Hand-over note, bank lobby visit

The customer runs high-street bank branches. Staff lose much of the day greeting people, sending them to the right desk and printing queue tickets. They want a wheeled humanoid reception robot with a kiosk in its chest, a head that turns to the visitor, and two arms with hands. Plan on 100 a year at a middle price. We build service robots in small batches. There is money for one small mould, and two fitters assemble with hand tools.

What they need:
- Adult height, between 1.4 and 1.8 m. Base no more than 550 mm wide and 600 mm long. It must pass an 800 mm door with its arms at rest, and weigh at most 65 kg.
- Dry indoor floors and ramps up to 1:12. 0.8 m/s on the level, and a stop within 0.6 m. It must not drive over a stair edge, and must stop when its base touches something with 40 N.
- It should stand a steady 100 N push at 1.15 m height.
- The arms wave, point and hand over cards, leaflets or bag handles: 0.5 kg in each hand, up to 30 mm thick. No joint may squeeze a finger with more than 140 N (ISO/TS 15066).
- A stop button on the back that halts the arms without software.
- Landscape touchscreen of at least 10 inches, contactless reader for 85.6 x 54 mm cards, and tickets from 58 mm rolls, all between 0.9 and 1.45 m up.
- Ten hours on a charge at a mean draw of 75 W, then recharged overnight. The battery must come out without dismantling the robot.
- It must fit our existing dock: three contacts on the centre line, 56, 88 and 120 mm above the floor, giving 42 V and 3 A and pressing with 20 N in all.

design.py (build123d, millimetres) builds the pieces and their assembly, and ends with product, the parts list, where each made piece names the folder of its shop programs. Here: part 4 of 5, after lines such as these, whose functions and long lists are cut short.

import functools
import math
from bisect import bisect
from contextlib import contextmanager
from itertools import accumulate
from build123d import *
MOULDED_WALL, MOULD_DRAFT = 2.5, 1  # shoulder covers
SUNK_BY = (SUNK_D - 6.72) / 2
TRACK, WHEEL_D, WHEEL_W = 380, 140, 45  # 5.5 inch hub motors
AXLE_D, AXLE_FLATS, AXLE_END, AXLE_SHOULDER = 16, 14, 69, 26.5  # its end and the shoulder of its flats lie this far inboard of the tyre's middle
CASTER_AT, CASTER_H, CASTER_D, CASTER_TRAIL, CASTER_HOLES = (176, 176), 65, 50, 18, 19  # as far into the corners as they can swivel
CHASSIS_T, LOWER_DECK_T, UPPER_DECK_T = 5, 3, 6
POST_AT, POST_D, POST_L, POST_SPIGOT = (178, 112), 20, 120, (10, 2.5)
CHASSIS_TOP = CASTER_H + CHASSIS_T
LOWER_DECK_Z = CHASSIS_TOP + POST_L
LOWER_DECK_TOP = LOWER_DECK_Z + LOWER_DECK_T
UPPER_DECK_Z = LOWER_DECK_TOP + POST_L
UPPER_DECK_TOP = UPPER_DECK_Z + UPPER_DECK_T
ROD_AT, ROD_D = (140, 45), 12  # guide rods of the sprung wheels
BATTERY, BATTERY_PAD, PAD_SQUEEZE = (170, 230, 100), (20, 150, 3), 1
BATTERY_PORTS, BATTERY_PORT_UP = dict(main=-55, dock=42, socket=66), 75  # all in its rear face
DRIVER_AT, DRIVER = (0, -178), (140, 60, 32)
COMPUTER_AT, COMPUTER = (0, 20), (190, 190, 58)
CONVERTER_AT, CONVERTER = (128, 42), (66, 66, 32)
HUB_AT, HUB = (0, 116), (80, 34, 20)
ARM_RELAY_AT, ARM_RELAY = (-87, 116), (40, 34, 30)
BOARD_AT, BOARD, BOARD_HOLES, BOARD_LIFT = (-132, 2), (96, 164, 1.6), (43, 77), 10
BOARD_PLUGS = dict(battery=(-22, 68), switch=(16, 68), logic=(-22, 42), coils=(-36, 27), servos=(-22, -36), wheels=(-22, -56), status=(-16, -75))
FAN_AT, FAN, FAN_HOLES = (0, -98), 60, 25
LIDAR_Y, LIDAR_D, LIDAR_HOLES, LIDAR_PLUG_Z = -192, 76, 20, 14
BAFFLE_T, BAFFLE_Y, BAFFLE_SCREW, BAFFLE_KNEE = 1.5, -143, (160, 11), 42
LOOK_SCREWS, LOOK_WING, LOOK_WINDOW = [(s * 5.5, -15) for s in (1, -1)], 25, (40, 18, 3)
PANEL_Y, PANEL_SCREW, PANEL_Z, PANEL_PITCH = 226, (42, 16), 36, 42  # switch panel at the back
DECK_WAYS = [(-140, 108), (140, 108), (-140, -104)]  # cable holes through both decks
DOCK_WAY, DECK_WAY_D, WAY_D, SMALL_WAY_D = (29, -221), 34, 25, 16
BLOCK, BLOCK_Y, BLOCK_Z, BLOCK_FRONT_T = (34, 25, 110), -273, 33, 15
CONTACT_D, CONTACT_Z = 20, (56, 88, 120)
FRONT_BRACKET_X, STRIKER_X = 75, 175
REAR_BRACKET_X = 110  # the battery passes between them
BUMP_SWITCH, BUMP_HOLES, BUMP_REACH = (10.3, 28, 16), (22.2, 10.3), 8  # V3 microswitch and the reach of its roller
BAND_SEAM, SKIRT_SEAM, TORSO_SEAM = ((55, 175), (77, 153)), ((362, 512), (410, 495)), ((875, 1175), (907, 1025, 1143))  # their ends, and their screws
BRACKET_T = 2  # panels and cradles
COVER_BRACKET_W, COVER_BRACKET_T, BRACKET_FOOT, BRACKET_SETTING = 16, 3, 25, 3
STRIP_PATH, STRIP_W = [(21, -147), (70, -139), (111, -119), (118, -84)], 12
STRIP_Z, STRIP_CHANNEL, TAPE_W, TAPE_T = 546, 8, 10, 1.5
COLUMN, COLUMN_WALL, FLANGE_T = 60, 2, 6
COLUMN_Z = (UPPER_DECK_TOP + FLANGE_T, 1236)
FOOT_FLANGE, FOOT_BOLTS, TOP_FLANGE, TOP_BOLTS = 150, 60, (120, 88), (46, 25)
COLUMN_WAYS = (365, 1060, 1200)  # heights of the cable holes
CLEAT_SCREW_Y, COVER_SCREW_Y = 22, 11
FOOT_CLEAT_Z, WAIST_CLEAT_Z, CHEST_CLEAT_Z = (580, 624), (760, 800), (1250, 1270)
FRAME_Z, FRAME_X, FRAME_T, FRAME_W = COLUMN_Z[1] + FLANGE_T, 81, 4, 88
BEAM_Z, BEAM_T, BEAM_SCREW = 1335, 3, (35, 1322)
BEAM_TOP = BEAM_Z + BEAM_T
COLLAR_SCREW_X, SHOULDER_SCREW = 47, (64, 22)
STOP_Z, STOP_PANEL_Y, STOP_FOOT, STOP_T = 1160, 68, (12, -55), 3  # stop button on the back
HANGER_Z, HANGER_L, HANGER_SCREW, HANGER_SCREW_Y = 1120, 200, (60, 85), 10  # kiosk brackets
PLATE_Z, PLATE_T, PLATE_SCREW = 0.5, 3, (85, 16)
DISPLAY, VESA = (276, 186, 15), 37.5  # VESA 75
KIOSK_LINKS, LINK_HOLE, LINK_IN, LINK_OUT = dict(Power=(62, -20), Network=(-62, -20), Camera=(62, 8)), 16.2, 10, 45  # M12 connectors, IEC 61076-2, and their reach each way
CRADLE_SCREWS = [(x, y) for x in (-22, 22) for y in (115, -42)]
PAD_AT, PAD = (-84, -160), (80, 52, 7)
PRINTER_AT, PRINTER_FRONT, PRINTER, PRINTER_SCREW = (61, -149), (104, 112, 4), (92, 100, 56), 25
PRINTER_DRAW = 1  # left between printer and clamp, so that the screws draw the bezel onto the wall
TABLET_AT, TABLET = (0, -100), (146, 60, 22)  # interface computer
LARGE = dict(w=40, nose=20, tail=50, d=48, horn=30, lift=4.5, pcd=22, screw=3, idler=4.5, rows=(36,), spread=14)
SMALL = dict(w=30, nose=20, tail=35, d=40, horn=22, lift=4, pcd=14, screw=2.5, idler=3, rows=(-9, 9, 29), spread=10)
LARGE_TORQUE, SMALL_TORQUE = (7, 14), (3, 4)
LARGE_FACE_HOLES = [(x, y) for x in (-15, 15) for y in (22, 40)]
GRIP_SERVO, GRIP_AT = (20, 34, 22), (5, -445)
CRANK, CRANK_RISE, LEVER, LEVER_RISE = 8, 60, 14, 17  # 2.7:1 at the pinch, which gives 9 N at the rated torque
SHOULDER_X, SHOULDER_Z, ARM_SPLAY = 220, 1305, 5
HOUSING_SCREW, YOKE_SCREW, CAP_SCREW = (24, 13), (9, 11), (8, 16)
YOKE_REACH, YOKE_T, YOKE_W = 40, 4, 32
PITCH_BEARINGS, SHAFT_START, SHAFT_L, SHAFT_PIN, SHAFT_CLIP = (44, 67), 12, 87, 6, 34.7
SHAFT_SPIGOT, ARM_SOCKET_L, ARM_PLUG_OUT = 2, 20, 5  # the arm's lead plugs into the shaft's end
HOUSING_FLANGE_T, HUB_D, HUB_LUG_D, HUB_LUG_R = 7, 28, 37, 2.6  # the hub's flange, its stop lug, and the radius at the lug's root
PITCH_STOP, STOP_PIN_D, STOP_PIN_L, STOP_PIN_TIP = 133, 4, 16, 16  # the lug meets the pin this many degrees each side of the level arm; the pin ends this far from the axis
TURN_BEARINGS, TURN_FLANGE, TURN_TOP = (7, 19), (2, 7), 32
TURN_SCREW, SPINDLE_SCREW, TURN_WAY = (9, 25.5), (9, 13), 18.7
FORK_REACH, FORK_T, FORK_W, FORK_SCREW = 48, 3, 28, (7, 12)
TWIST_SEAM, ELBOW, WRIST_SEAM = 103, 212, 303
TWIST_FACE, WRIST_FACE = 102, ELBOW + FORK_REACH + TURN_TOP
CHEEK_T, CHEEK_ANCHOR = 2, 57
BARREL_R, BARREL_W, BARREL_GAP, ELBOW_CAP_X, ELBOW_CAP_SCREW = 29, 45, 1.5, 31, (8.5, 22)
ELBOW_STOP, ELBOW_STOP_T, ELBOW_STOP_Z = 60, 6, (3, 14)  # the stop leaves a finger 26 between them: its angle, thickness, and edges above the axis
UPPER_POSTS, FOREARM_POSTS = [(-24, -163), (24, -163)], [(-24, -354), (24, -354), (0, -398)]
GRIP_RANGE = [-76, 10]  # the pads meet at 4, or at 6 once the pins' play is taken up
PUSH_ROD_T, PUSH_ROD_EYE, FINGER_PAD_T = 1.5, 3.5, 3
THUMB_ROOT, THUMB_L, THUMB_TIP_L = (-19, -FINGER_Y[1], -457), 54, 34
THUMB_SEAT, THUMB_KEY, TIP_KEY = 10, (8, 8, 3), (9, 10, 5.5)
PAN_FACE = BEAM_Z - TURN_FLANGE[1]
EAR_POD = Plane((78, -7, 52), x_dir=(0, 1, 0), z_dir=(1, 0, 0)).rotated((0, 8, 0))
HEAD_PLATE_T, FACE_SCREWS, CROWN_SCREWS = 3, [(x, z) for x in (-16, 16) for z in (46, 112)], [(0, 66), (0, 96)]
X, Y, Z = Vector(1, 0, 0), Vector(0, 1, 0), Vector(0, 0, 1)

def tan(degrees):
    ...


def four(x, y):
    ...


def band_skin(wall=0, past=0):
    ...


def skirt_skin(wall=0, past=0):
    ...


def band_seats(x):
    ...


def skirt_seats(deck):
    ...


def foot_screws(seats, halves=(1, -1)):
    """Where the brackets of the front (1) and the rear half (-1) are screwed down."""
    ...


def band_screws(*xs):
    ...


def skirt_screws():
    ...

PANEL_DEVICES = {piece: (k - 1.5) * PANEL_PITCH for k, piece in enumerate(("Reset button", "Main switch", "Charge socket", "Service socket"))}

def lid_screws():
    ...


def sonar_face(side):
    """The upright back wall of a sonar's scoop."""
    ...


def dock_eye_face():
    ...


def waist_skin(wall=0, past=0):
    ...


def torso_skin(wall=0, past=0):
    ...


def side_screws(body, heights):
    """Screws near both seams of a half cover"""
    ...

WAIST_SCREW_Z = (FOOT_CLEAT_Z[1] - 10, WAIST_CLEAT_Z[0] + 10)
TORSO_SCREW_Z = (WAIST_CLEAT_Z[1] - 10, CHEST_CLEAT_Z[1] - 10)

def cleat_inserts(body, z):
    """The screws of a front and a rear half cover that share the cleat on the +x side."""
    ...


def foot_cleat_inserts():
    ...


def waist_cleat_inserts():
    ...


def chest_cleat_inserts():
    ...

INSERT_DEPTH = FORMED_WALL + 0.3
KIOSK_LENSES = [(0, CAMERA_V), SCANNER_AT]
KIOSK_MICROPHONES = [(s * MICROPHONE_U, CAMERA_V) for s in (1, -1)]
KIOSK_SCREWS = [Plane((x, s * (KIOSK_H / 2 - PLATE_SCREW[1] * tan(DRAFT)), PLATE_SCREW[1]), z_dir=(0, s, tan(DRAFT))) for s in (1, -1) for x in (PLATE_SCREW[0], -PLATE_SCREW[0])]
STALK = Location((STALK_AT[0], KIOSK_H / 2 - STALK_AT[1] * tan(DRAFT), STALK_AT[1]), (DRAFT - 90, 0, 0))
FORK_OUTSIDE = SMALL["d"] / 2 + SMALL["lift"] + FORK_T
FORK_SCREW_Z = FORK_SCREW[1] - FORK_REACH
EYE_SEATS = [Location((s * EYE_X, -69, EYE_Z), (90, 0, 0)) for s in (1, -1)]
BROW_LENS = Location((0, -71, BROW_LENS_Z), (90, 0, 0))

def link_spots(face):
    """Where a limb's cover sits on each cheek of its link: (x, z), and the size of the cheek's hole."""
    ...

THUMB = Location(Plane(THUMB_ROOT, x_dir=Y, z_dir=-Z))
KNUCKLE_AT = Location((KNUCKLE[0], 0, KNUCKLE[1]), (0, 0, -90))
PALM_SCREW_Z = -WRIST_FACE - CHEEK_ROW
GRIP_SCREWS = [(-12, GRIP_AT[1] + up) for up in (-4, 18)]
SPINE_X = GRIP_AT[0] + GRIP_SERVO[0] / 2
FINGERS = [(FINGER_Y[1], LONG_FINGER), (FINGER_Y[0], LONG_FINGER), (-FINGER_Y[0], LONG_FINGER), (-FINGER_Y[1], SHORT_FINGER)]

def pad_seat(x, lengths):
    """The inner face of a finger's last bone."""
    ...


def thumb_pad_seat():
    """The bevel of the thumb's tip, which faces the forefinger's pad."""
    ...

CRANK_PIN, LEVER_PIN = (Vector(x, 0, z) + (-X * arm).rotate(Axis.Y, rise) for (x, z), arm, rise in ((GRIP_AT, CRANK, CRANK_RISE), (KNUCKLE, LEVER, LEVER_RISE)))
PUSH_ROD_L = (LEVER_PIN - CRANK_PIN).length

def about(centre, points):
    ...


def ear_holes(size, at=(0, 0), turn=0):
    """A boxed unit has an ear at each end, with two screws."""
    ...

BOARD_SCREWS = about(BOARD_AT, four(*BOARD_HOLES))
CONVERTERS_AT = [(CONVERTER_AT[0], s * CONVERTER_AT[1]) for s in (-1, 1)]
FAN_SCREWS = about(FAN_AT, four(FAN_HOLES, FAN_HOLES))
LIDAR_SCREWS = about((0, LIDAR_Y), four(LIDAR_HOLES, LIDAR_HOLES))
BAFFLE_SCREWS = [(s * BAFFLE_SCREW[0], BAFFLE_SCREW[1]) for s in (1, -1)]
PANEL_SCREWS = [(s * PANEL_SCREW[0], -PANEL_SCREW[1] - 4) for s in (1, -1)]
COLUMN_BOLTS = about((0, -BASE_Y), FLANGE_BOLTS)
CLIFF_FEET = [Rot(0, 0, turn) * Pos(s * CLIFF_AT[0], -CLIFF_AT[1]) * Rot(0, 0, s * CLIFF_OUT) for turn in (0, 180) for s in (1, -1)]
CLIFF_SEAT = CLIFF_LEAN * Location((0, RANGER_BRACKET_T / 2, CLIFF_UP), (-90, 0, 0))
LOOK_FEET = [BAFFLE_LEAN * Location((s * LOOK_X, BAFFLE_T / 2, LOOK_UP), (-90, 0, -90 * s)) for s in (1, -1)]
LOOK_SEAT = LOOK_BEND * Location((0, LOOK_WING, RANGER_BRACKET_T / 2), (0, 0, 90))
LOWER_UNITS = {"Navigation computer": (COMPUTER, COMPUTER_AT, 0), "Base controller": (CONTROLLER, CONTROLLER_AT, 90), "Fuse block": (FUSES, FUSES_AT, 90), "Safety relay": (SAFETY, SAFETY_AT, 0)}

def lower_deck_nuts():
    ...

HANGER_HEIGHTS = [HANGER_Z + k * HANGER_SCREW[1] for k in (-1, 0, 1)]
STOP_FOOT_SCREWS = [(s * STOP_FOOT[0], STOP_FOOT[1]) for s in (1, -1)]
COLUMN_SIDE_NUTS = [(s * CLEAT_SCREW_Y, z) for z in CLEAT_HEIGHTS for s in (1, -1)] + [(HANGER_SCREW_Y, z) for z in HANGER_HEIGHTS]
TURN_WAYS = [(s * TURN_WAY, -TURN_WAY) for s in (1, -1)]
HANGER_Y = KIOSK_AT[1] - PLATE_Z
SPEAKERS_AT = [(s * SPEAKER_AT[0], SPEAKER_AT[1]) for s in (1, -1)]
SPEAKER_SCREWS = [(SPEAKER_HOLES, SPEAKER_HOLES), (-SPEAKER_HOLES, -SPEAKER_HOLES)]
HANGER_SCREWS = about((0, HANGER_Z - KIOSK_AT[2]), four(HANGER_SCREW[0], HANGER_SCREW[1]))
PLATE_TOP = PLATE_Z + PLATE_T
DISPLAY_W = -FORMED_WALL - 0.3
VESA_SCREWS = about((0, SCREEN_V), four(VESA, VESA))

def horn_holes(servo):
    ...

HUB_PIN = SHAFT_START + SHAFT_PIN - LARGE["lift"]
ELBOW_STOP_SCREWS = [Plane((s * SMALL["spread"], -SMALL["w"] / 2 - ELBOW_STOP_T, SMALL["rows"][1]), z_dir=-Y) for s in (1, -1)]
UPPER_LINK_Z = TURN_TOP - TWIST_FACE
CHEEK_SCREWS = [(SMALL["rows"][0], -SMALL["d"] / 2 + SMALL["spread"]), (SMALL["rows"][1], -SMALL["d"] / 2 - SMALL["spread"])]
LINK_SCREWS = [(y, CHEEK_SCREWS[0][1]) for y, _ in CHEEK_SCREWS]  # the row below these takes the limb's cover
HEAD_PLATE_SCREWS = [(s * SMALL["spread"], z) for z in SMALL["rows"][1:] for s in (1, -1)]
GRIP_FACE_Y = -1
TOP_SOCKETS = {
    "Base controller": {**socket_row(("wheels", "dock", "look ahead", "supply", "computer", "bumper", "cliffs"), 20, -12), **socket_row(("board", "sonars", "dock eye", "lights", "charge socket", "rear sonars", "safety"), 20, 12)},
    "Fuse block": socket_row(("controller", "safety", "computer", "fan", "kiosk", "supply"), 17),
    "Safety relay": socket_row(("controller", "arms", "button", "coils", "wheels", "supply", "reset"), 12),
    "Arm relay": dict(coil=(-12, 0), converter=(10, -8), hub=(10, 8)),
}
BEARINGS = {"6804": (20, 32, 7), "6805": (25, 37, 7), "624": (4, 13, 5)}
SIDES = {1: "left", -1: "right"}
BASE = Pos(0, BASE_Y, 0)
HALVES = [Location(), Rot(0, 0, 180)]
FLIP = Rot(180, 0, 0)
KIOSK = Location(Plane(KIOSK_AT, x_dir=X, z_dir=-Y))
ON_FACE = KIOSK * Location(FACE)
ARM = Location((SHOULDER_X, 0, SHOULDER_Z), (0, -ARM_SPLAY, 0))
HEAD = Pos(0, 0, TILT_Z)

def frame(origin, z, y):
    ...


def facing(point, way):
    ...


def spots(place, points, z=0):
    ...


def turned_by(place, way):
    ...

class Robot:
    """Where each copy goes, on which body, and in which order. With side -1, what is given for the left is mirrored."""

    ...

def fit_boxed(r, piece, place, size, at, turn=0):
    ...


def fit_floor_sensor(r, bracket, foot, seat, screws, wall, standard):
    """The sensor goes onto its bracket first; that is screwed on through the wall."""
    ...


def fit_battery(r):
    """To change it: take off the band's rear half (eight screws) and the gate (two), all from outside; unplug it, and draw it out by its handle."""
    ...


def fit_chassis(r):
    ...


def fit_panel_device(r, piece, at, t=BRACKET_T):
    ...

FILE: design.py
def fit_decks(r):
    lower, upper = (BASE * Pos(0, 0, z) for z in (LOWER_DECK_TOP, UPPER_DECK_TOP))
    for at in spots(BASE, four(*POST_AT), CHASSIS_TOP):
        r.put("Deck post", "base", at)
    r.screw("ISO4762 M6x16", "base", [at * FLIP for at in spots(BASE, four(*POST_AT), CASTER_H)])
    with r.aside("lower deck", Z, 60):
        under = BASE * Pos(0, 0, LOWER_DECK_Z)
        r.clinch(r.put("Lower deck", "base", under), [at * FLIP for at in spots(under, lower_deck_nuts())])
        r.grommet(DECK_WAY_D, LOWER_DECK_T, spots(under, DECK_WAYS))
        r.put("Lidar", "base", lower * Pos(0, LIDAR_Y))
        r.screw("ISO4762 M3x8", "base", [at * FLIP for at in spots(lower, LIDAR_SCREWS, -LOWER_DECK_T)])
    r.screw("ISO4762 M6x16", "base", spots(lower, four(*ROD_AT)))
    with r.aside("baffle", Z, 100):
        r.put("Lidar baffle", "base", lower * Pos(0, BAFFLE_Y))
        for foot in LOOK_FEET:
            fit_floor_sensor(r, "Look bracket", lower * Pos(0, BAFFLE_Y) * foot, LOOK_SEAT, LOOK_SCREWS, BAFFLE_T, "ISO7380 M3x6")
    r.screw("ISO7380 M4x8", "base", spots(lower * Pos(0, BAFFLE_Y), BAFFLE_SCREWS, BAFFLE_T))
    r.grommet(SMALL_WAY_D, BAFFLE_T, [lower * facing((0, BAFFLE_Y, LIDAR_PLUG_Z), Y)])
    for piece, boxed in LOWER_UNITS.items():
        fit_boxed(r, piece, lower, *boxed)
    panel = lower * Pos(0, PANEL_Y)
    r.put("Switch panel", "base", panel)
    r.screw("ISO7380 M4x8", "base", spots(panel, PANEL_SCREWS, 2))
    for piece, x in PANEL_DEVICES.items():
        fit_panel_device(r, piece, panel * facing((x, 0, PANEL_Z), Y))
    for deck in (LOWER_DECK_TOP, UPPER_DECK_TOP):
        if deck == UPPER_DECK_TOP:
            for at in spots(lower, four(*POST_AT)):
                r.put("Upper post", "base", at)
            r.put("Upper deck", "base", BASE * Pos(0, 0, UPPER_DECK_Z))
            r.screw("ISO4762 M6x140", "base", spots(upper, four(*POST_AT)))
            r.grommet(DECK_WAY_D, UPPER_DECK_T, spots(BASE, DECK_WAYS, UPPER_DECK_Z))
        for half in HALVES:
            for seat in skirt_seats(deck):
                r.put("Skirt bracket", "base", BASE * half * seat)
        r.screw("ISO7380 M4x8", "base", spots(BASE, foot_screws(skirt_seats(deck)), deck + COVER_BRACKET_T))
    with r.aside("column", Z, 100):
        tube_ = r.put("Column", "base", Pos(0, 0, COLUMN_Z[0]))
        r.put("Foot flange", "base", Pos(0, 0, UPPER_DECK_TOP), -Z, weld=tube_)  # MIG fillet all round
        r.put("Top flange", "base", Pos(0, 0, COLUMN_Z[1]), weld=tube_)
        sides = [facing((s * COLUMN / 2, y, z), X * s) for y, z in COLUMN_SIDE_NUTS for s in (1, -1)]
        for at in sides + [facing((x, COLUMN / 2, STOP_Z + z), Y) for x, z in STOP_FOOT_SCREWS]:
            r.put("Rivet nut", "base", at, Z, 15, crimp=tube_)
    for at in spots(upper, COLUMN_BOLTS, FLANGE_T):
        r.screw("ISO4762 M6x12", "base", [at])
    walls = [facing(out * (COLUMN / 2 - COLUMN_WALL) + Z * COLUMN_WAYS[k], out) for out, k in ((X, 0), (-X, 0), (Y, 0), (Y, 1), (Y, 2))]
    r.grommet(WAY_D, COLUMN_WALL, walls[:-1])
    r.grommet(SMALL_WAY_D, COLUMN_WALL, walls[-1:])
    for piece, at, turn in zip(("Servo converter", "Logic converter"), CONVERTERS_AT, (180, 0)):
        fit_boxed(r, piece, upper, CONVERTER, at, turn=turn)
    fit_boxed(r, "Bus hub", upper, HUB, HUB_AT)
    fit_boxed(r, "Arm relay", upper, ARM_RELAY, ARM_RELAY_AT)
    r.put("Fan", "base", upper * Pos(*FAN_AT))
    r.screw("ISO4762 M4x20", "base", spots(upper, FAN_SCREWS, 15))
    for at in spots(upper, BOARD_SCREWS):
        r.put("Board spacer", "base", at)
    r.put("Power board", "base", upper * Pos(*BOARD_AT, BOARD_LIFT))
    r.screw("ISO4762 M3x16", "base", spots(upper, BOARD_SCREWS, BOARD_LIFT + BOARD[2]))


def fit_cleats(r, piece, root, span, inserts):
    for half in HALVES:
        with r.aside(f"{piece.lower()} {len(r.places.get(piece, [])) + 1}", turned_by(half, X), 60):
            cleat_ = r.put(piece, "base", half)
            for hole in inserts:
                r.put("Insert", "base", half * Location(hole.offset(-INSERT_DEPTH)), Z, 15, press=cleat_)
        r.screw("ISO4762 M4x12" if root == COLUMN / 2 else "ISO4762 M4x8", "base", [half * facing((root + 4, s * CLEAT_SCREW_Y, sum(span) / 2), X) for s in (1, -1)])


def cover_screws(r, place, holes_, standard):
    r.screw(standard, "base", [place * Location(hole.offset(-SUNK_BY)) for hole in holes_])


def fit_seam_strips(r, name, place, cover, body, seam):
    for r.side in (-1, 1):
        with r.aside(f"{name.lower()} seam {SIDES[r.side]}", Y, 30):
            strip = r.put(f"{name} seam {SIDES[r.side]}", "base", place)
            for z in seam[1]:
                r.put("Insert", "base", place * Location(cleat_inserts(body, z)[1].offset(-INSERT_DEPTH)), Z, 15, press=strip)
        r.joins.append([strip, cover, "glue"])


def fit_skirt(r, piece, half, sensors):
    place = BASE * half
    with r.aside(piece.lower(), turned_by(half, -Y), 280):
        skirt = r.put(piece, "base", place)
        r.put("Nose block", "base", place, Y, glue=skirt)
        for name, sensor, face in sensors:
            holder = r.put(name, "base", place, Y, glue=skirt)
            r.put(sensor, "base", place * face, -Z, 30, glue=holder)
        if piece == "Skirt front":
            fit_seam_strips(r, "Skirt", place, skirt, skirt_skin, SKIRT_SEAM)
    cover_screws(r, place, skirt_screws(), "ISO10642 M3x8")


def close_base(r):
    fit_battery(r)
    for half, piece, x in zip(HALVES, ("Band front", "Band rear"), (FRONT_BRACKET_X, REAR_BRACKET_X)):
        place = BASE * half
        with r.aside(piece.lower(), turned_by(half, -Y), 280):
            band = r.put(piece, "base", place)
            for seat in band_seats(STRIKER_X):
                r.put("Striker", "base", place * seat, Y, 20)
            cover_screws(r, place, band_screws(STRIKER_X), "ISO10642 M3x8")
            if piece == "Band front":
                fit_seam_strips(r, "Band", place, band, band_skin, BAND_SEAM)
        cover_screws(r, place, band_screws(x), "ISO10642 M3x8")
    cover_screws(r, BASE * HALVES[1], side_screws(band_skin, BAND_SEAM[1]), "ISO10642 M3x10")
    fit_cleats(r, "Foot cleat", COLUMN / 2, FOOT_CLEAT_Z, foot_cleat_inserts())
    with r.aside("base top", Z, 760):
        lid = r.put("Base top", "base", BASE)
        for r.side in (-1, 1):
            strip = r.put(f"Light strip {SIDES[r.side]}", "base", BASE, glue=lid)
            r.put("Light tape", "base", BASE * Pos(0, 0, STRIP_Z - TAPE_T / 2) * Rot(0, 90 - 90 * r.side, 0), -Z * r.side, 20, glue=strip)
            for half in HALVES:
                r.put(f"Lid tongue {SIDES[r.side]}", "base", BASE * half, -Z, 30, glue=lid)
    cover_screws(r, BASE, lid_screws(), "ISO10642 M3x10")
    outer = [(f"Sonar holder {name}", "Sonar", sonar_face(side)) for side, name in SIDES.items()]
    fit_skirt(r, "Skirt front", HALVES[0], [*outer, ("Sonar holder middle", "Sonar", sonar_face(0)), ("Dock eye holder", "Dock eye", dock_eye_face())])
    fit_skirt(r, "Skirt rear", HALVES[1], outer)
    cover_screws(r, BASE * HALVES[1], side_screws(skirt_skin, SKIRT_SEAM[1]), "ISO10642 M3x10")
    fit_cleats(r, "Waist cleat", COLUMN / 2, WAIST_CLEAT_Z, waist_cleat_inserts())
    for half in HALVES:
        r.put("Waist cover", "base", half, -Y, 110)
        cover_screws(r, half, side_screws(waist_skin, WAIST_SCREW_Z), "ISO10642 M3x10")


PITCH_FACE = frame((FRAME_X, 0, SHOULDER_Z), X, -Z)
SHAFT_END = PITCH_FACE * Pos(0, 0, SHAFT_START + SHAFT_L + SHAFT_SPIGOT)


def fit_shoulder(r):
    """The pitch servo inside the frame turns a hollow shaft, whose two bearings carry the arm. The socket's lead goes through the bare bore first, and is plugged into the servo while the chest is open."""
    side = SIDES[r.side]
    body, face = f"{side} shoulder", PITCH_FACE
    servo = r.unit([("Large servo", "base"), ("Large servo horn", body)], face, -Z, 30)
    r.screw("ISO10642 M3x8", "base", spots(face, LARGE_FACE_HOLES, FRAME_T - SUNK_BY))
    with r.aside(f"{side} hub", X, 60):
        hub = face * Pos(0, 0, LARGE["lift"])
        r.put("Cross pin", body, hub * facing((-10, 0, HUB_PIN), X), Z, 40, press=r.put("Pitch hub", body, hub))
    r.screw("ISO4762 M3x8", body, spots(face, horn_holes(LARGE), LARGE["lift"] + 4))
    seat, shaft_at = face * Pos(0, 0, FRAME_T), face * Pos(0, 0, SHAFT_START)
    with r.aside(f"{side} shoulder bearing", X, 60):
        housing = r.put("Pitch housing", "base", seat * Rot(0, 0, -90))
        r.put("Stop pin", "base", seat * facing((-STOP_PIN_TIP, 0, HOUSING_FLANGE_T / 2), -X), Z, 25, press=housing)
        r.bearing_pair("Pitch", seat, PITCH_BEARINGS, "6804", body, "base", housing)
        shaft = r.put("Pitch shaft", body, shaft_at, Z, 100)
        r.put("Arm socket", body, SHAFT_END, Z, 30, press=shaft)
        r.put("Pitch circlip", body, shaft_at * Pos(0, 0, SHAFT_CLIP + 0.1), -Z, snap=shaft)
    r.screw("ISO4762 M4x12", "base", spots(seat, four(*HOUSING_SCREW), HOUSING_FLANGE_T))
    r.joint(f"{side} shoulder pitch", "base", body, seat * Pos(0, 0, sum(PITCH_BEARINGS) / 2), -Z, range=[-40, 180])
    r.drive(f"{side} shoulder pitch", servo, *LARGE_TORQUE, 60)


def servo_side_screws(r, body, face, holes_, thickness):
    """Through a link into both sides of a servo, at (y, z) of the servo."""
    w = SMALL["w"] / 2 + thickness
    r.screw("ISO7380 M3x6", body, [face * facing((s * w, y, z), X * s) for s in (1, -1) for y, z in holes_])


def fit_turning_joint(r, face, link, case_body, spindle_body, cheeks, ways=TURN_WAYS[1:]):
    """A spindle on a servo's horn runs in two bearings; two cheeks tie their housing to the servo's case."""
    housing = r.put("Turn housing", case_body, face)
    for at in spots(face, ways, TURN_FLANGE[0]):
        r.put("Cable bush", case_body, at, Z, 30)
    r.bearing_pair("Turn", face, TURN_BEARINGS, "6805", spindle_body, case_body, housing)
    spindle = r.put("Turn spindle", spindle_body, link * Pos(0, 0, -TURN_TOP))
    r.put("Turn circlip", spindle_body, face * Pos(0, 0, TURN_BEARINGS[0] - 1.2), -Z, 30, snap=spindle)
    servo = r.unit([("Small servo", case_body), ("Small servo horn", spindle_body)], face, -Z)
    r.screw("ISO4762 M2.5x6", spindle_body, spots(face, horn_holes(SMALL), TURN_BEARINGS[0]))
    rear, front = (face * Rot(0, 0, turn) for turn in (90, -90))
    if cheeks == "Link cheek":  # its nut takes the screw of the rear cover
        with r.aside(f"{case_body} cheek", turned_by(rear, Y), 40):
            r.put("Small clinch nut", case_body, rear * facing((0, SMALL["w"] / 2, -CHEEK_ANCHOR), -Y), Z, 10, press=r.put(cheeks, case_body, rear))
    else:
        r.put(cheeks, case_body, rear, Y, 40)
    r.put(cheeks, case_body, front, Y, 40)
    r.screw("ISO7380 M3x6", case_body, [at * FLIP for at in spots(face, four(*TURN_SCREW[::-1]))])
    servo_side_screws(r, case_body, face, LINK_SCREWS if cheeks == "Link cheek" else CHEEK_SCREWS, CHEEK_T)
    return servo


def idler_seat(servo, face):
    return face * Pos(0, 0, -servo["d"] - servo["idler"]) * FLIP


def fit_fork(r, piece, at, servo, face, fork_body, case_body):
    """The idler is pressed home to its flange while the fork is bare, with an anvil behind the cheek."""
    with r.aside(f"{fork_body} fork", turned_by(at, Z), 60):
        r.bearing("Idler", idler_seat(servo, face), case_body, fork_body, r.put(piece, fork_body, at), Z)


def fit_pivot(r, servo, face, t, fork_body, case_body):
    """Horn screws through one cheek of a fork, and one screw through the idler in the other."""
    r.screw("ISO4762 M3x8" if servo is LARGE else "ISO4762 M2.5x6", fork_body, spots(face, horn_holes(servo), servo["lift"] + t))
    r.screw("ISO7380 M4x10", case_body, [idler_seat(servo, face) * Pos(0, 0, BEARINGS["624"][2])])


def fork_cover_screws(r, body, place, sides):
    r.screw("ISO7380 M3x6", body, [place * facing((s * (FORK_OUTSIDE + 3), y * FORK_SCREW[0], FORK_SCREW_Z), X * s) for s in (1, -1) for y in sides])


def fit_neck(r):
    face, fork_at = Pos(0, 0, PAN_FACE), Pos(0, 0, PAN_FACE + TURN_TOP) * Rot(0, 0, 90)
    with r.aside("neck", Z, 80):
        pan = fit_turning_joint(r, face, fork_at, "base", "neck", "Neck cheek", TURN_WAYS)
        with r.aside("beam", Z, 60):
            beam = r.put("Shoulder beam", "base", Pos(0, 0, BEAM_Z) * Rot(0, 0, 90))
            r.clinch(beam, [facing((x, y, BEAM_SCREW[1]), -X * (x / abs(x))) for x, y in four(FRAME_X - BEAM_T, BEAM_SCREW[0])])
        r.screw("ISO7380 M3x8", "base", spots(Pos(0, 0, BEAM_TOP), four(*TURN_SCREW)))
        tilt_face = HEAD * frame((SMALL["d"] / 2, 0, 0), X, Z)
        fit_fork(r, "Fork", fork_at, SMALL, tilt_face, "neck", "head")
        r.screw("ISO7380 M3x8", "neck", spots(fork_at, four(*SPINDLE_SCREW), FORK_T))
        tilt = r.unit([("Small servo", "head"), ("Small servo horn", "neck")], tilt_face, Y)
        fit_pivot(r, SMALL, tilt_face, FORK_T, "neck", "head")
        for half in HALVES:
            r.put("Neck cover", "neck", HEAD * half, -Y, 50)
        fork_cover_screws(r, "neck", HEAD, (1, -1))
        plate = HEAD * frame((0, -SMALL["w"] / 2, 0), -Y, Z)
        r.put("Head plate", "head", plate, Y, 50)
        r.screw("ISO7380 M3x8", "head", spots(plate, HEAD_PLATE_SCREWS, HEAD_PLATE_T))
    r.screw("ISO7380 M4x10", "base", [facing((x, y, BEAM_SCREW[1]), X * (x / abs(x))) for x, y in four(FRAME_X + FRAME_T, BEAM_SCREW[0])])
    r.put("Collar", "base", Pos(0, 0, BEAM_TOP), Z, 200)
    r.screw("ISO4762 M3x8", "base", spots(Pos(0, 0, BEAM_TOP + 4), [(s * COLLAR_SCREW_X, 0) for s in (1, -1)]))
    r.joint("head pan", "base", "neck", face * Pos(0, 0, sum(TURN_BEARINGS) / 2), range=[-60, 60])
    r.joint("head tilt", "neck", "head", HEAD, X, range=[-20, 20])
    r.drive("head pan", pan, *SMALL_TORQUE, 60)
    r.drive("head tilt", tilt, *SMALL_TORQUE, 45)


def fit_head(r):
    with r.aside("face", Z, 190):
        face = r.put("Face", "head", HEAD)
        for seat in EYE_SEATS:
            r.put("Eye", "head", HEAD * seat, Z, 30, glue=face)
        r.put("Brow camera", "head", HEAD * BROW_LENS, -Z, 30, glue=face)
        for r.side in (-1, 1):
            at = HEAD * Location(EAR_POD)
            with r.aside(f"{SIDES[r.side]} ear", turned_by(at, Z), 30):
                pod = r.put("Ear pod", "head", at)
                r.put("Lamp", "head", at * Pos(0, 0, -4), -Z, 20, glue=pod)
            r.joins.append([pod, face, "glue"])
    r.screw("TAPPING 2.9x9.5", "head", [HEAD * facing((x, -SMALL["w"] / 2, z), Y) for x, z in FACE_SCREWS])
    r.put("Crown", "head", HEAD, Y, 130)
    r.screw("ISO4762 M3x8", "head", [HEAD * facing((x, 4 - SMALL["w"] / 2, z), Y) for x, z in CROWN_SCREWS])


LINK_SEATS = {link: KIOSK * Pos(*at, PLATE_Z) * FLIP for link, at in KIOSK_LINKS.items()}


def fit_kiosk(r):
    """It is closed on the bench. Then it is screwed to its hangers and plugged in from behind, before the torso's back goes on."""
    with r.aside("kiosk", -Y, 130):
        plate = KIOSK * Pos(0, 0, PLATE_TOP)
        r.clinch(r.put("Kiosk plate", "base", KIOSK), spots(plate, HANGER_SCREWS) + [at * FLIP for at in spots(KIOSK, ear_holes(TABLET, TABLET_AT), PLATE_Z)])
        for link, at in LINK_SEATS.items():
            r.put(f"{link} socket", "base", at, Z, 20)
            r.put("Socket nut", "base", at * Pos(0, 0, -PLATE_T), -Z, 20)
        fit_boxed(r, "Interface computer", plate, TABLET, TABLET_AT)
        for at in spots(plate, SPEAKERS_AT):
            r.put("Speaker", "base", at)
            r.screw("ISO7380 M3x6", "base", spots(at, SPEAKER_SCREWS, 2))
        with r.aside("display", -Y, 80):
            r.clinch(r.put("Display cradle", "base", KIOSK), spots(plate, CRADLE_SCREWS, 2))
            r.unit([("Display", "base"), ("Touch panel", "base")], ON_FACE)
            r.screw("ISO7380 M4x8", "base", [at * FLIP for at in spots(ON_FACE, VESA_SCREWS, DISPLAY_W - DISPLAY[2] - 2)])
        r.screw("ISO7380 M4x8", "base", [at * FLIP for at in spots(KIOSK, CRADLE_SCREWS, PLATE_Z)])
        with r.aside("kiosk front", -Y, 140):
            cover = r.put("Kiosk front", "base", KIOSK)
            for piece, points in (("Camera", KIOSK_LENSES), ("Microphone", KIOSK_MICROPHONES), ("Card reader", [PAD_AT])):
                for at in spots(ON_FACE, points):
                    r.put(piece, "base", at, -Z, 14, glue=cover)
            r.put("Stalk microphone", "base", KIOSK * STALK, Z, 20, glue=cover)
            printer = ON_FACE * Pos(*PRINTER_AT)
            r.put("Printer", "base", printer, Z, 80)
            r.put("Printer clamp", "base", printer * Rot(0, 0, 90), -Z, 70)
            r.screw("ISO4762 M3x8", "base", [printer * Pos(s * PRINTER_SCREW, 0, -PRINTER[2] - PRINTER_DRAW - BRACKET_T) * FLIP for s in (1, -1)])
        cover_screws(r, KIOSK, KIOSK_SCREWS, "ISO10642 M3x8")
    r.screw("ISO7380 M4x8", "base", [at * FLIP for at in spots(KIOSK, HANGER_SCREWS, PLATE_Z - PLATE_T)])
    for link, at in LINK_SEATS.items():
        r.put(f"{link} plug", "base", at, Z, 20)


STOP_BUTTON = facing((0, STOP_PANEL_Y, STOP_Z), Y)


def fit_chest(r):
    r.put("Chest frame", "base", Pos(0, 0, FRAME_Z) * Rot(0, 0, 90))
    r.screw("ISO4762 M6x10", "base", spots(Pos(0, 0, FRAME_Z + FRAME_T), four(*TOP_BOLTS)))
    for r.side in (-1, 1):
        fit_shoulder(r)
    fit_neck(r)
    fit_cleats(r, "Chest cleat", FRAME_X + FRAME_T, CHEST_CLEAT_Z, chest_cleat_inserts())
    with r.aside("stop button", Y, 60):
        r.put("Stop bracket", "base", Pos(0, 0, STOP_Z))
        fit_panel_device(r, "Stop button", STOP_BUTTON, STOP_T)
    r.screw("ISO4762 M4x12", "base", [facing((x, COLUMN / 2 + STOP_T, STOP_Z + z), Y) for x, z in STOP_FOOT_SCREWS])
    for s in (1, -1):
        r.put("Kiosk hanger", "base", frame((0, HANGER_Y, HANGER_Z), Y, X * s), Y, 40)
    r.screw("ISO4762 M4x12", "base", [facing((s * (COLUMN / 2 + PLATE_T), HANGER_SCREW_Y, z), X * s) for s in (1, -1) for z in HANGER_HEIGHTS])
    front, rear = HALVES
    with r.aside("torso front", -Y, 130):
        fit_seam_strips(r, "Torso", front, r.put("Torso front", "base", front), torso_skin, TORSO_SEAM)
    cover_screws(r, front, side_screws(torso_skin, TORSO_SCREW_Z), "ISO10642 M3x10")
    fit_kiosk(r)
    r.put("Torso back", "base", rear, -Y, 130)
    cover_screws(r, rear, side_screws(torso_skin, TORSO_SCREW_Z + TORSO_SEAM[1]), "ISO10642 M3x10")
    for half in HALVES:
        r.put("Shoulder cover", "base", half, X, 200)
    r.screw("ISO4762 M3x8", "base", spots(Pos(0, 0, BEAM_TOP + MOULDED_WALL), four(*SHOULDER_SCREW)))


def close_limb(r, body, front, rear, posts, face):
    r.put(rear, body, ARM, Y)
    r.screw("ISO4762 M3x10", body, [ARM * facing((x, SMALL["w"] / 2 + CHEEK_T + 3, z), Y) for x, z, _ in link_spots(face)])
    r.put(front, body, ARM, -Y)
    r.screw("TAPPING 2.9x9.5", body, [ARM * facing((x, 3, z), Y) for x, z in posts])


GRIP_FACE = ARM * frame((GRIP_AT[0], GRIP_FACE_Y, GRIP_AT[1]), Y, Z)


def fit_hand(r):
    """The grip servo's crank and a push rod swing the four fingers. The forefinger's pad meets the thumb's, and opens 36 from it: it pinches a card, a leaflet or a bag's handle."""
    side = SIDES[r.side]
    hand, crank, rod, fingers = (f"{side} {part}" for part in ("hand", "crank", "push rod", "fingers"))
    r.put(f"Palm {side}", hand, ARM)
    r.put("Thumb", hand, ARM * THUMB, Z, 30)
    with r.aside(f"{side} thumb tip", turned_by(ARM * THUMB, Z), 20):
        at = ARM * THUMB * Pos(0, 0, THUMB_L)
        tip = r.put("Thumb tip", hand, at)
        r.put("Thumb insert", hand, at * Pos(0, 0, -TIP_KEY[2]) * FLIP, Z, 15, press=tip)
        r.put("Finger pad", hand, ARM * thumb_pad_seat(), Z, 10, glue=tip)
    r.screw("ISO4762 M4x65", hand, [ARM * THUMB * Pos(0, 0, -THUMB_SEAT) * FLIP])
    servo = r.unit([("Grip servo", hand), ("Grip servo crank", crank, Rot(0, 0, CRANK_RISE - 90))], GRIP_FACE, Z, 60)
    r.screw("ISO4762 M2.5x8", hand, [ARM * facing((SPINE_X + 5, y, z), X) for y, z in GRIP_SCREWS])
    rod_at = ARM * frame(CRANK_PIN + Y * (GRIP_FACE_Y + 4.2), Y, (LEVER_PIN - CRANK_PIN).normalized())
    r.put("Push rod", rod, rod_at, Y, 80)
    r.put("Pivot screw", crank, rod_at * Pos(0, 0, -0.2), Z, 10)
    lever_pin, knuckle = rod_at * Pos(0, PUSH_ROD_L, -0.2), ARM * KNUCKLE_AT
    with r.aside(f"{side} fingers", turned_by(knuckle, Vector(0, 1, -1).normalized()), 40):
        web = r.put(f"Fingers {side}", fingers, knuckle)
        for finger_ in FINGERS:
            r.put("Finger pad", fingers, knuckle * pad_seat(*finger_), Z, 10, glue=web)
        r.put("Lever insert", fingers, lever_pin, Z, 10, press=web)
    r.put("Knuckle shaft", fingers, knuckle * frame((-30, 0, 0), X, Z), -Z, 80, glue=web)
    r.put("Pivot screw", fingers, lever_pin, Z, 10)
    r.joint(f"{side} grip", hand, crank, GRIP_FACE, range=GRIP_RANGE)
    r.joint(rod, crank, rod, rod_at)
    r.joint(f"{side} knuckles", hand, fingers, knuckle, -X)
    r.loops.append({"between": [rod, fingers], "at": r.point((rod_at * Pos(0, PUSH_ROD_L, 0)).position), "axis": [0, 1, 0]})
    r.drive(f"{side} grip", servo, 0.2, 0.6, 120)
    r.tools.append({"on": tip, "at": r.point((ARM * thumb_pad_seat() * Pos(0, 0, FINGER_PAD_T)).position), "payload_kg": 0.5})


ROLL_FACE = ARM * frame((0, -LARGE["d"] / 2, 0), -Y, -Z)
ROLL_HORN = Rot(0, 0, -ARM_SPLAY)
ELBOW_FACE = ARM * frame((SMALL["d"] / 2, 0, -ELBOW), X, Z)
TWIST_AT, WRIST_AT = (ARM * Pos(0, 0, -s) * Rot(0, 0, -90) for s in (TWIST_FACE, WRIST_FACE))


def fit_arm(r):
    side = SIDES[r.side]
    shoulder, sleeve_, upper, forearm, hand = (f"{side} {part}" for part in ("shoulder", "arm root", "upper arm", "forearm", "hand"))
    yoke_at = frame((SHOULDER_X - YOKE_REACH, 0, SHOULDER_Z), X, Y)
    fit_fork(r, "Shoulder yoke", yoke_at, LARGE, ROLL_FACE, shoulder, sleeve_)
    r.screw("ISO7380 M4x8", shoulder, spots(yoke_at, four(*YOKE_SCREW), YOKE_T))
    r.put("Arm plug", shoulder, SHAFT_END, Z, 20, press=f"Arm socket-{1 + (r.side > 0)}")  # a push fit; the closed arm is held off by the 60 of slack in its sleeve
    link_at, fork_at, elbow_at = ARM * Pos(0, 0, UPPER_LINK_Z) * Rot(0, 0, 90), ARM * Pos(0, 0, -ELBOW - FORK_REACH) * Rot(0, 0, 90), ARM * Pos(0, 0, -ELBOW)
    with r.aside(f"{side} arm", X, 100):
        twist = fit_turning_joint(r, TWIST_AT, link_at, upper, sleeve_, "Link cheek")
        r.put("Upper link", sleeve_, link_at)
        r.screw("ISO7380 M3x6", sleeve_, spots(link_at, four(*SPINDLE_SCREW), 2))
        roll = r.unit([("Large servo", sleeve_), ("Large servo horn", shoulder, ROLL_HORN)], ROLL_FACE, -Y)
        r.screw("ISO7380 M3x6", sleeve_, [ARM * facing((x, y, -LARGE["rows"][0]), X * (x / abs(x))) for x, y in four(LARGE["w"] / 2 + 2, LARGE["spread"])])
        elbow = r.unit([("Small servo", upper), ("Small servo horn", forearm)], ELBOW_FACE, -Y)
        servo_side_screws(r, upper, ELBOW_FACE, [(SMALL["rows"][2], z) for _, z in CHEEK_SCREWS], CHEEK_T)
        r.put("Elbow stop", upper, elbow_at, -Y)
        r.screw("ISO10642 M3x10", upper, [elbow_at * Location(hole.offset(-SUNK_BY)) for hole in ELBOW_STOP_SCREWS])
        r.put("Elbow barrel", upper, elbow_at, X)
        r.screw("ISO4762 M3x8", upper, [elbow_at * facing((s * SMALL["spread"], SMALL["w"] / 2 + 4, SMALL["rows"][0]), Y) for s in (1, -1)])
        with r.aside(f"{side} forearm", turned_by(ARM, -Z), 70):
            wrist = fit_turning_joint(r, WRIST_AT, fork_at, hand, forearm, "Link cheek")
            fit_fork(r, "Fork", fork_at, SMALL, ELBOW_FACE, forearm, upper)
            r.screw("ISO7380 M3x8", forearm, spots(fork_at, four(*SPINDLE_SCREW), FORK_T))
            with r.aside(f"{side} hand", turned_by(ARM, -Z), 50):
                fit_hand(r)
            r.screw("TAPPING 2.9x9.5", hand, [ARM * facing((x, y, PALM_SCREW_Z), Y * (y / abs(y))) for x, y in four(SMALL["spread"], SMALL["w"] / 2 + CHEEK_T)])
            close_limb(r, hand, f"Forearm front {side}", f"Forearm rear {side}", FOREARM_POSTS, WRIST_FACE)
        fit_pivot(r, SMALL, ELBOW_FACE, FORK_T, forearm, upper)
        for s in (1, -1):
            cap = elbow_at * frame((s * ELBOW_CAP_X, 0, 0), X * s, Y)
            r.put("Elbow cap", upper, cap, Z, 30)
            r.screw("TAPPING 2.2x6.5", upper, spots(cap, [(k * ELBOW_CAP_SCREW[0], ELBOW_CAP_SCREW[1]) for k in (1, -1)], 1.8))
        r.put("Cuff front", forearm, ARM, -Y)
        r.put("Cuff rear", forearm, ARM, Y)
        fork_cover_screws(r, forearm, elbow_at, (1, -1))
        close_limb(r, upper, "Upper arm front", "Upper arm rear", UPPER_POSTS, TWIST_FACE)
        for piece, y in (("Sleeve half A", -1), ("Sleeve half B", 1)):  # the right arm wears them turned round
            r.put(piece, sleeve_, ARM * HALVES[r.side < 0], Y * y)
        r.screw("ISO7380 M3x6", sleeve_, [ARM * facing((x, y * (LARGE["d"] / 2 + 2), -z), Y * y) for y in (1, -1) for x, z in LARGE_FACE_HOLES if z > 30])
    fit_pivot(r, LARGE, ROLL_FACE * ROLL_HORN, YOKE_T, shoulder, sleeve_)
    centre = Pos(SHOULDER_X, 0, SHOULDER_Z)
    r.put(f"Shoulder cap {side}", shoulder, centre, Z, 120)
    r.screw("ISO7380 M3x8", shoulder, [centre * facing((CAP_SCREW[1] - YOKE_REACH, LARGE["d"] / 2 + LARGE["lift"] + YOKE_T + 4, s * CAP_SCREW[0]), Y) for s in (1, -1)])
    for name, on, moves, at, axis, span, servo, rating in (
        ("shoulder roll", shoulder, sleeve_, ARM, -Y, [-ARM_SPLAY, 90 - ARM_SPLAY], roll, (*LARGE_TORQUE, 60)),
        ("arm twist", sleeve_, upper, TWIST_AT * Pos(0, 0, 16), Z, [-135, 60], twist, (*SMALL_TORQUE, 90)),
        ("elbow", upper, forearm, elbow_at, -X, [0, ELBOW_STOP - 2], elbow, (*SMALL_TORQUE, 90)),  # the fork meets the elbow stop 2 degrees later
        ("wrist turn", forearm, hand, WRIST_AT * Pos(0, 0, 16), Z, [-90, 120], wrist, (*SMALL_TORQUE, 90)),
    ):
        r.joint(f"{side} {name}", on, moves, at, axis, range=span)
        r.drive(f"{side} {name}", servo, *rating)
    r.joints[-7:] = r.joints[-4:] + r.joints[-7:-4]


def build():
    r = Robot()
    fit_chassis(r)
    fit_decks(r)
    close_base(r)
    fit_chest(r)
    for r.side in (-1, 1):
        fit_arm(r)
    fit_head(r)
    lay_cables(r)
    return r

# ---------------------------------------------------------------- cables: all
# Rails
#   37 V, 25 A peak   Battery -> power board (30 A fuse) -> main switch -> power board. 2 x 2.5 mm2, silicone.
#   37 V switched     Power board, DC relays K1 and K2 in series -> wheel driver (15 A fuse) and servo converter (15 A fuse). 2 x 1.5 mm2 or more.
#                     K3 first charges the drives through 10 ohms (4 A at most), and K2 closes 0.2 s later.
#   24 V, 20 A        Servo converter -> arm relay -> bus hub -> three buses of 5 A each, with RS-485 from the navigation computer.
#   12 V, 10 A        Power board (7.5 A fuse) -> logic converter -> fuse block -> navigation and interface computers (5 A each, 0.75 mm2),
#                     base controller (2 A, 0.35 mm2), safety relay and fan (1 A each, 0.2 mm2).
#   42 V, 3 A         Charge socket, or the top and bottom dock contacts -> the battery's charge ports, each with a fuse and a diode, so the bare contacts are dead off the dock.
# Stop
#   Each contact of the stop button has its own channel to the safety relay. One instant contact opens the wheel driver's quick-stop input, which brakes at 1.2 m/s2.
#   The other drops the arm relay, which within 30 ms takes 24 V off all servos and shorts their bus through 1 ohm; no software has a part in that.
#   The motors then brake through their drivers' diodes: an arm stops within about 3 degrees, and a raised one sinks under its own weight at about 13 degrees a second.
#   After 1.5 s one delayed contact drops K1, the other K2 and K3: that is the second channel, the wheel driver shorts its motors, and the computers stay on.
#   Only the reset button restarts the drives. The arm relay's mirror contact lies in the reset circuit, and the base controller bars a restart if K1 or K2 has stuck.
# Driving
#   The wheel driver is set to 1.0 m/s2, and to 0.3 m/s in reverse. The casters stay down up to 2.4 m/s2, or 1.85 with both arms out and loaded;
#   the tyres slip at 1.6, so no stop lifts them, on a 1:12 ramp either. The base controller holds it to 0.5 m/s on a slope, and to 0.15 within 0.5 m of an obstacle or the dock.
#   It stops it at an open bump switch, which also ends docking, or where a floor sensor loses the floor. It bars all driving while a plug is in the charge socket;
#   while the middle dock contact is closed, it allows only backing off the dock.
# Motors and sensors
#   Hub motors, their Hall sensors and encoders: one cable each to the wheel driver, which has CAN from the base controller.
#   Arm servos, each with its driver and encoder: pitch -> roll -> twist -> elbow -> wrist -> grip, on the left and the right bus. None has a brake.
#   Neck servos: pan -> tilt, on the third bus. The controller holds the forward nod to 20 degrees less a quarter of the pan, which keeps the chin off the shoulders.
#   Base controller, with USB to the navigation computer: front sonars, rear sonars, the floor sensors at the corners and those that look ahead (a serial bus each),
#   bump switches (a core each, and a common one), dock eye, middle dock contact, the charge socket's third pin, light tapes, safety relay, and the voltages before, between and behind K1 and K2.
#   Lidar and service socket: navigation computer, which has Ethernet to the interface computer.
#   Display, printer, card reader, cameras, stalk microphone and speakers: interface computer, which also feeds them.
#   The two microphones over the screen: the camera between them. Ear lamps: the 5 V header of the brow camera.
# Each arm plugs into its pitch shaft, and the kiosk has three sockets in its back, each with its own coding.
# Ties hold the cables beside each plug and grommet; ties and the plugs in the units' own sockets are left off


def lay(r, d, finish, place, *route):
    """A cable along corners in place's axes, bent at three and a half diameters where there is room. A name gives the body that the corners after it are on."""
    corners, body = [], "base"
    for item in route:
        if isinstance(item, str):
            body = item
        else:
            corners.append((body, item.position if isinstance(item, Location) else (place * Pos(*item)).position))
    legs = [b - a for (_, a), (_, b) in zip(corners, corners[1:])]
    ways = [leg.normalized() for leg in legs]
    turns = [0, *(tan(a.get_angle(b) / 2) for a, b in zip(ways, ways[1:])), 0]
    room = [(leg.length - 0.5) / max(a + b, 0.001) for leg, a, b in zip(legs, turns, turns[1:])]
    through = [(*corners[0], ways[0])]
    for k, (body, corner) in enumerate(corners[1:-1]):
        a, b, turn = ways[k], ways[k + 1], turns[k + 1]
        radius = min(room[k], room[k + 1], d * (3.5 if turn > 0.5 else 8))
        middle = [(corner + (b - a).normalized() * radius * (math.hypot(1, turn) - 1), (a + b).normalized())] if turn > 0.5 else []
        through += [(body, p, way) for p, way in [(corner - a * radius * turn, a), *middle, (corner + b * radius * turn, b)]]
    through.append((*corners[-1], ways[-1]))
    for d, finish, path in two_wires(through, d) if finish == "pair" else [(d, finish, through)]:
        r.cables.append({"d": d, "finish": f"{finish} rubber", "through": [[body, r.point(p), r.point(way)] for body, p, way in path]})


def two_wires(through, width):
    """A red and a black wire that run side by side, for what has two leads and no plug."""
    across, sides = Vector(1, 0.01, 0.01), []
    for _, _, way in through[::-1]:
        across = (across - way * across.dot(way)).normalized()
        sides.insert(0, across * width / 4)
    return [(width / 2 - 0.1, finish, [(body, p + side * s, way) for (body, p, way), side in zip(through, sides)]) for finish, s in (("red", 1), ("black", -1))]


def coil(radius, angles, heights, steps):
    """Corners of a loose turn round z."""
    return [(radius * math.cos(a), radius * math.sin(a), heights[0] + (heights[1] - heights[0]) * k / steps) for k in range(steps + 1) for a in [math.radians(angles[0] + (angles[1] - angles[0]) * k / steps)]]


def port(size, at, deck, x, side, out, z=None):
    """From inside a boxed unit's socket: out, and then up to z."""
    x, y, level = at[0] + x, at[1] + side * size[1] / 2, deck + 12
    return [(x, y - side * 4.5, level), (x, y + side * out, level), *([(x, y + side * out, z)] if z else [])]


def top_port(piece, name, z):
    """From inside a socket in the top of a unit on the lower deck, up to z."""
    size, at, turn = LOWER_UNITS[piece]
    x, y, _ = Vector(at) + Vector(TOP_SOCKETS[piece][name]).rotate(Axis.Z, turn)
    return [(x, y, LOWER_DECK_TOP + size[2] - 4.5), (x, y, z)]


def arm_relay(name, z):
    x, y = about(ARM_RELAY_AT, [TOP_SOCKETS["Arm relay"][name]])[0]
    return [(x, y, UPPER_DECK_TOP + ARM_RELAY[2] - 4.5), (x, y, z)]


def battery_port(name, out, dx=0):
    return [(BATTERY_PORTS[name] + dx, BATTERY[1] / 2 + y, BATTERY_PORT_Z) for y in (-5.5, out)]


def panel_port(piece, out, dz=0):
    return [(PANEL_DEVICES[piece], PANEL_BACK - y, PANEL_LEVEL + dz) for y in (0, out)]


def plug(name, z):
    """From a plug of the power board up to z."""
    x, y = about(BOARD_AT, [BOARD_PLUGS[name]])[0]
    return [(x, y, UPPER_DECK_TOP + BOARD_LIFT + BOARD[2] + 0.5), (x, y, z)]


def way(k, dx, dy, z0, z1):
    """Through one of the decks' holes."""
    return [(DECK_WAYS[k][0] + dx, DECK_WAYS[k][1] + dy, z) for z in (z0, z1)]


def behind(place, u, v, depth, out):
    """From the back of a sensor."""
    return [place * Pos(u, v, -depth), place * Pos(u, v, -depth - out)]


def world(*points):
    return [Pos(*p) for p in points]


driver_port = functools.partial(port, DRIVER, DRIVER_AT, CHASSIS_TOP)
controller, fuse, safety = (functools.partial(top_port, piece) for piece in ("Base controller", "Fuse block", "Safety relay"))
computer_port = functools.partial(port, COMPUTER, COMPUTER_AT, LOWER_DECK_TOP)
servo_converter_port, logic_port = (functools.partial(port, CONVERTER, at, UPPER_DECK_TOP) for at in CONVERTERS_AT)
hub_port = functools.partial(port, HUB, HUB_AT, UPPER_DECK_TOP)
tablet_port = functools.partial(port, TABLET, TABLET_AT, PLATE_TOP)
BATTERY_PORT_Z = CHASSIS_TOP + BATTERY_PORT_UP
PANEL_BACK, PANEL_LEVEL = PANEL_Y - 30, LOWER_DECK_TOP + PANEL_Z
LUG = (5.5, BLOCK_Y + BLOCK_FRONT_T + 9)
COLUMN_LOW, COLUMN_HIGH, COLUMN_STOP = COLUMN_WAYS


def lay_power(r):
    def cable(d, finish, *route):
        lay(r, d, finish, BASE, *route)

    cable(6, "red", *battery_port("main", 29), *way(0, 5, -6, BATTERY_PORT_Z, 378), *plug("battery", 378)[::-1])
    cable(6, "red", *panel_port("Main switch", 28), *way(0, 9, 4, 245, 378), *plug("switch", 378)[::-1])
    cable(4, "red", *panel_port("Charge socket", 24, -4), *way(1, -6, 9, PANEL_LEVEL - 4, BATTERY_PORT_Z), *battery_port("socket", 31)[::-1])
    cable(3, "red", (*LUG, CONTACT_Z[2]), (LUG[0], -225, CONTACT_Z[2]), (30, -180, 150), (112, -115, 165), (112, 160, 165), *battery_port("dock", 45, 3)[::-1])
    cable(3, "black", (*LUG, CONTACT_Z[0]), (LUG[0], -238, CONTACT_Z[0]), (*DOCK_WAY, 54), (*DOCK_WAY, 150), (118, -125, 165), (118, 168, 165), *battery_port("dock", 53, -3)[::-1])
    cable(6, "red", *plug("wheels", 376), *way(2, 8, 2, 376, 132), *driver_port(-40, 1, 15, 132)[::-1])
    cable(5, "red", *plug("servos", 385), *servo_converter_port(-24, -1, 25, 385)[::-1])
    cable(4, "red", *plug("logic", 400), *logic_port(-24, 1, 25, 400)[::-1])
    cable(5, "red", *servo_converter_port(24, -1, 22, 372), (60, 108, 372), *arm_relay("converter", 372)[::-1])
    cable(5, "red", *arm_relay("hub", 380), *hub_port(30, 1, 22, 380)[::-1])
    cable(4, "yellow", *safety("arms", 256), *way(0, -3, 0, 256, 392), *arm_relay("coil", 392)[::-1])
    cable(5, "orange", *logic_port(24, 1, 33), way(1, 12, 0, 0, 244)[1], *fuse("supply", 244)[::-1])
    cable(4, "orange", *fuse("computer", 250), (114, 50, 250), (114, 133, 250), *computer_port(70, 1, 18, 250)[::-1])
    cable(3, "orange", *fuse("controller", 268), *controller("supply", 268)[::-1])
    cable(3, "orange", *fuse("safety", 282), *safety("supply", 282)[::-1])
    cable(3, "pair", *fuse("fan", 264), *way(1, -4, -11, 264, 357), (FAN, FAN_AT[1], 357), (FAN, FAN_AT[1], 327), (FAN / 2, FAN_AT[1], 327))
    cable(4, "yellow", *safety("coils", 264), *way(0, -8, 8, 264, 372), (-172, 85, 372), *plug("coils", 372)[::-1])
    cable(3, "yellow", *safety("wheels", 231), *way(0, 1, 11, 231, 172), (-112, 119, 172), (-112, -126, 172), *driver_port(0, 1, 22, 172)[::-1])
    cable(3, "pair", *safety("reset", PANEL_LEVEL), *panel_port("Reset button", 24)[::-1])
    axle_end = TRACK / 2 - AXLE_END + 5.5
    for r.side in (-1, 1):
        cable(5, "black", f"{SIDES[r.side]} carrier", (axle_end, 0, WHEEL_D / 2), (100, 0, WHEEL_D / 2), "base", (100, 10, 116), (100, -126, 116), *driver_port(58, 1, 22)[::-1])


def lay_signals(r):
    def cable(*route, d=3, finish="grey"):
        lay(r, d, finish, BASE, *route)

    def round_the_battery(places):
        """From the rear of the right side forward, across the front, and back along the left side."""
        return sorted(places, key=lambda at: math.atan2(-at.position.X, at.position.Y) % math.tau)

    def switch_lead(at, way_, z):
        back, out = behind(at, 0, 6 * way_ * turned_by(at, X).Z, BUMP_REACH + BUMP_SWITCH[2], 14)
        return [back, out, Pos(out.position.X, out.position.Y, z)]

    def sensor_lead(at, way_, out):
        return behind(at, 4.5 * way_, 0, -8.5, -out)

    first, second, third, last = round_the_battery(r.places["Bump switch"])
    cable(*controller("bumper", 240), *way(0, -4, -10, 240, 124), *switch_lead(first, -1, 124)[::-1])
    cable(*switch_lead(first, 1, 110), (-118, 140, 110), (-118, -150, 110), *switch_lead(second, -1, 110)[::-1])
    cable(*switch_lead(second, 1, 120), *switch_lead(third, -1, 120)[::-1])
    cable(*switch_lead(third, 1, 110), (118, -150, 110), (118, 140, 110), *switch_lead(last, -1, 110)[::-1])
    first, second, third, last = round_the_battery([BASE * Pos(0, 0, CHASSIS_TOP) * foot * CLIFF_SEAT for foot in CLIFF_FEET])
    cable(*controller("cliffs", 231), *way(0, -10, -4, 231, 140), (-168, 84, 130), *sensor_lead(first, 1, 38)[::-1])
    cable(*sensor_lead(first, -1, 24), (-112, 88, 100), (-112, -88, 100), *sensor_lead(second, 1, 24)[::-1])
    cable(*sensor_lead(second, -1, 38), (-160, -84, 122), (-156, -168, 122), (156, -168, 122), (160, -84, 122), *sensor_lead(third, 1, 38)[::-1])
    cable(*sensor_lead(third, -1, 24), (112, -88, 100), (112, 88, 100), *sensor_lead(last, 1, 24)[::-1])
    left, right = (BASE * Pos(0, BAFFLE_Y, LOWER_DECK_TOP) * foot * LOOK_SEAT for foot in LOOK_FEET)
    cable(*controller("look ahead", 245), (-116, -50, 250), (-112, -80, 268), *sensor_lead(right, 1, 30)[::-1])
    cable(*sensor_lead(right, -1, 18), *sensor_lead(left, -1, 18)[::-1])
    cable(*controller("wheels", 231), *way(2, -1, -10, 231, 160), *driver_port(-20, 1, 14, 160)[::-1])
    cable(*controller("dock", 239), (-166, -90, 239), *way(2, -9, -6, 239, 150), (-4, -214, 140), (LUG[0], -230, CONTACT_Z[1]), (*LUG, CONTACT_Z[1]))
    cable(*controller("computer", 234), (-114, 60, 226), (-110, 131, 226), *computer_port(-70, 1, 16, 226)[::-1])
    cable(*controller("board", 247), *way(2, -6, 9, 247, 350), *plug("status", 350)[::-1])
    cable(*controller("safety", 236), (-160, 92, 236), *safety("controller", 236)[::-1])
    cable(*controller("charge socket", 290), (PANEL_DEVICES["Charge socket"], 178, 290), *panel_port("Charge socket", 18, 4)[::-1])
    cable(*computer_port(-30, 1, 38), *hub_port(-30, 1, 20)[::-1])
    cable(*panel_port("Service socket", 18), *computer_port(40, 1, 36)[::-1], d=5, finish="blue")
    cable((0, LIDAR_Y + LIDAR_D / 2 - 3.5, LOWER_DECK_TOP + LIDAR_PLUG_Z), (0, -125, LOWER_DECK_TOP + LIDAR_PLUG_Z), (14, -108, LOWER_DECK_TOP + 12), *computer_port(0, -1, 16)[::-1])
    front, rear = [BASE * sonar_face(side) for side in (-1, 0, 1)], [BASE * HALVES[1] * sonar_face(side) for side in (-1, 1)]
    cable(*controller("sonars", 254), *way(2, -11, 2, 254, 420), *behind(front[0], -15, 0, 12, 25)[::-1])
    cable(*controller("rear sonars", 262), *way(0, -11, -3, 262, 420), *behind(rear[1], 15, 0, 12, 25)[::-1])
    for a, b in (front[:2], front[1:], rear):
        cable(*behind(a, 15, 0, 12, 18), *behind(b, -15, 0, 12, 18)[::-1])
    cable(*controller("dock eye", 261), (-170, -92, 261), *way(2, -10, -5, 261, 400), *behind(BASE * dock_eye_face(), 0, 0, 12, 25)[::-1])
    lamps = [BASE * Pos(s * STRIP_PATH[1][0], STRIP_PATH[1][1], STRIP_Z) for s in (-1, 1)]
    cable(*controller("lights", 269), (-118, -70, 269), (-118, -113, 269), *way(2, 3, -9, 269, 480), *behind(lamps[0], -3, 0, TAPE_T, 40)[::-1], finish="pair")
    cable(*behind(lamps[0], 3, 0, TAPE_T, 20), *behind(lamps[1], 0, 0, TAPE_T, 20)[::-1], finish="pair")
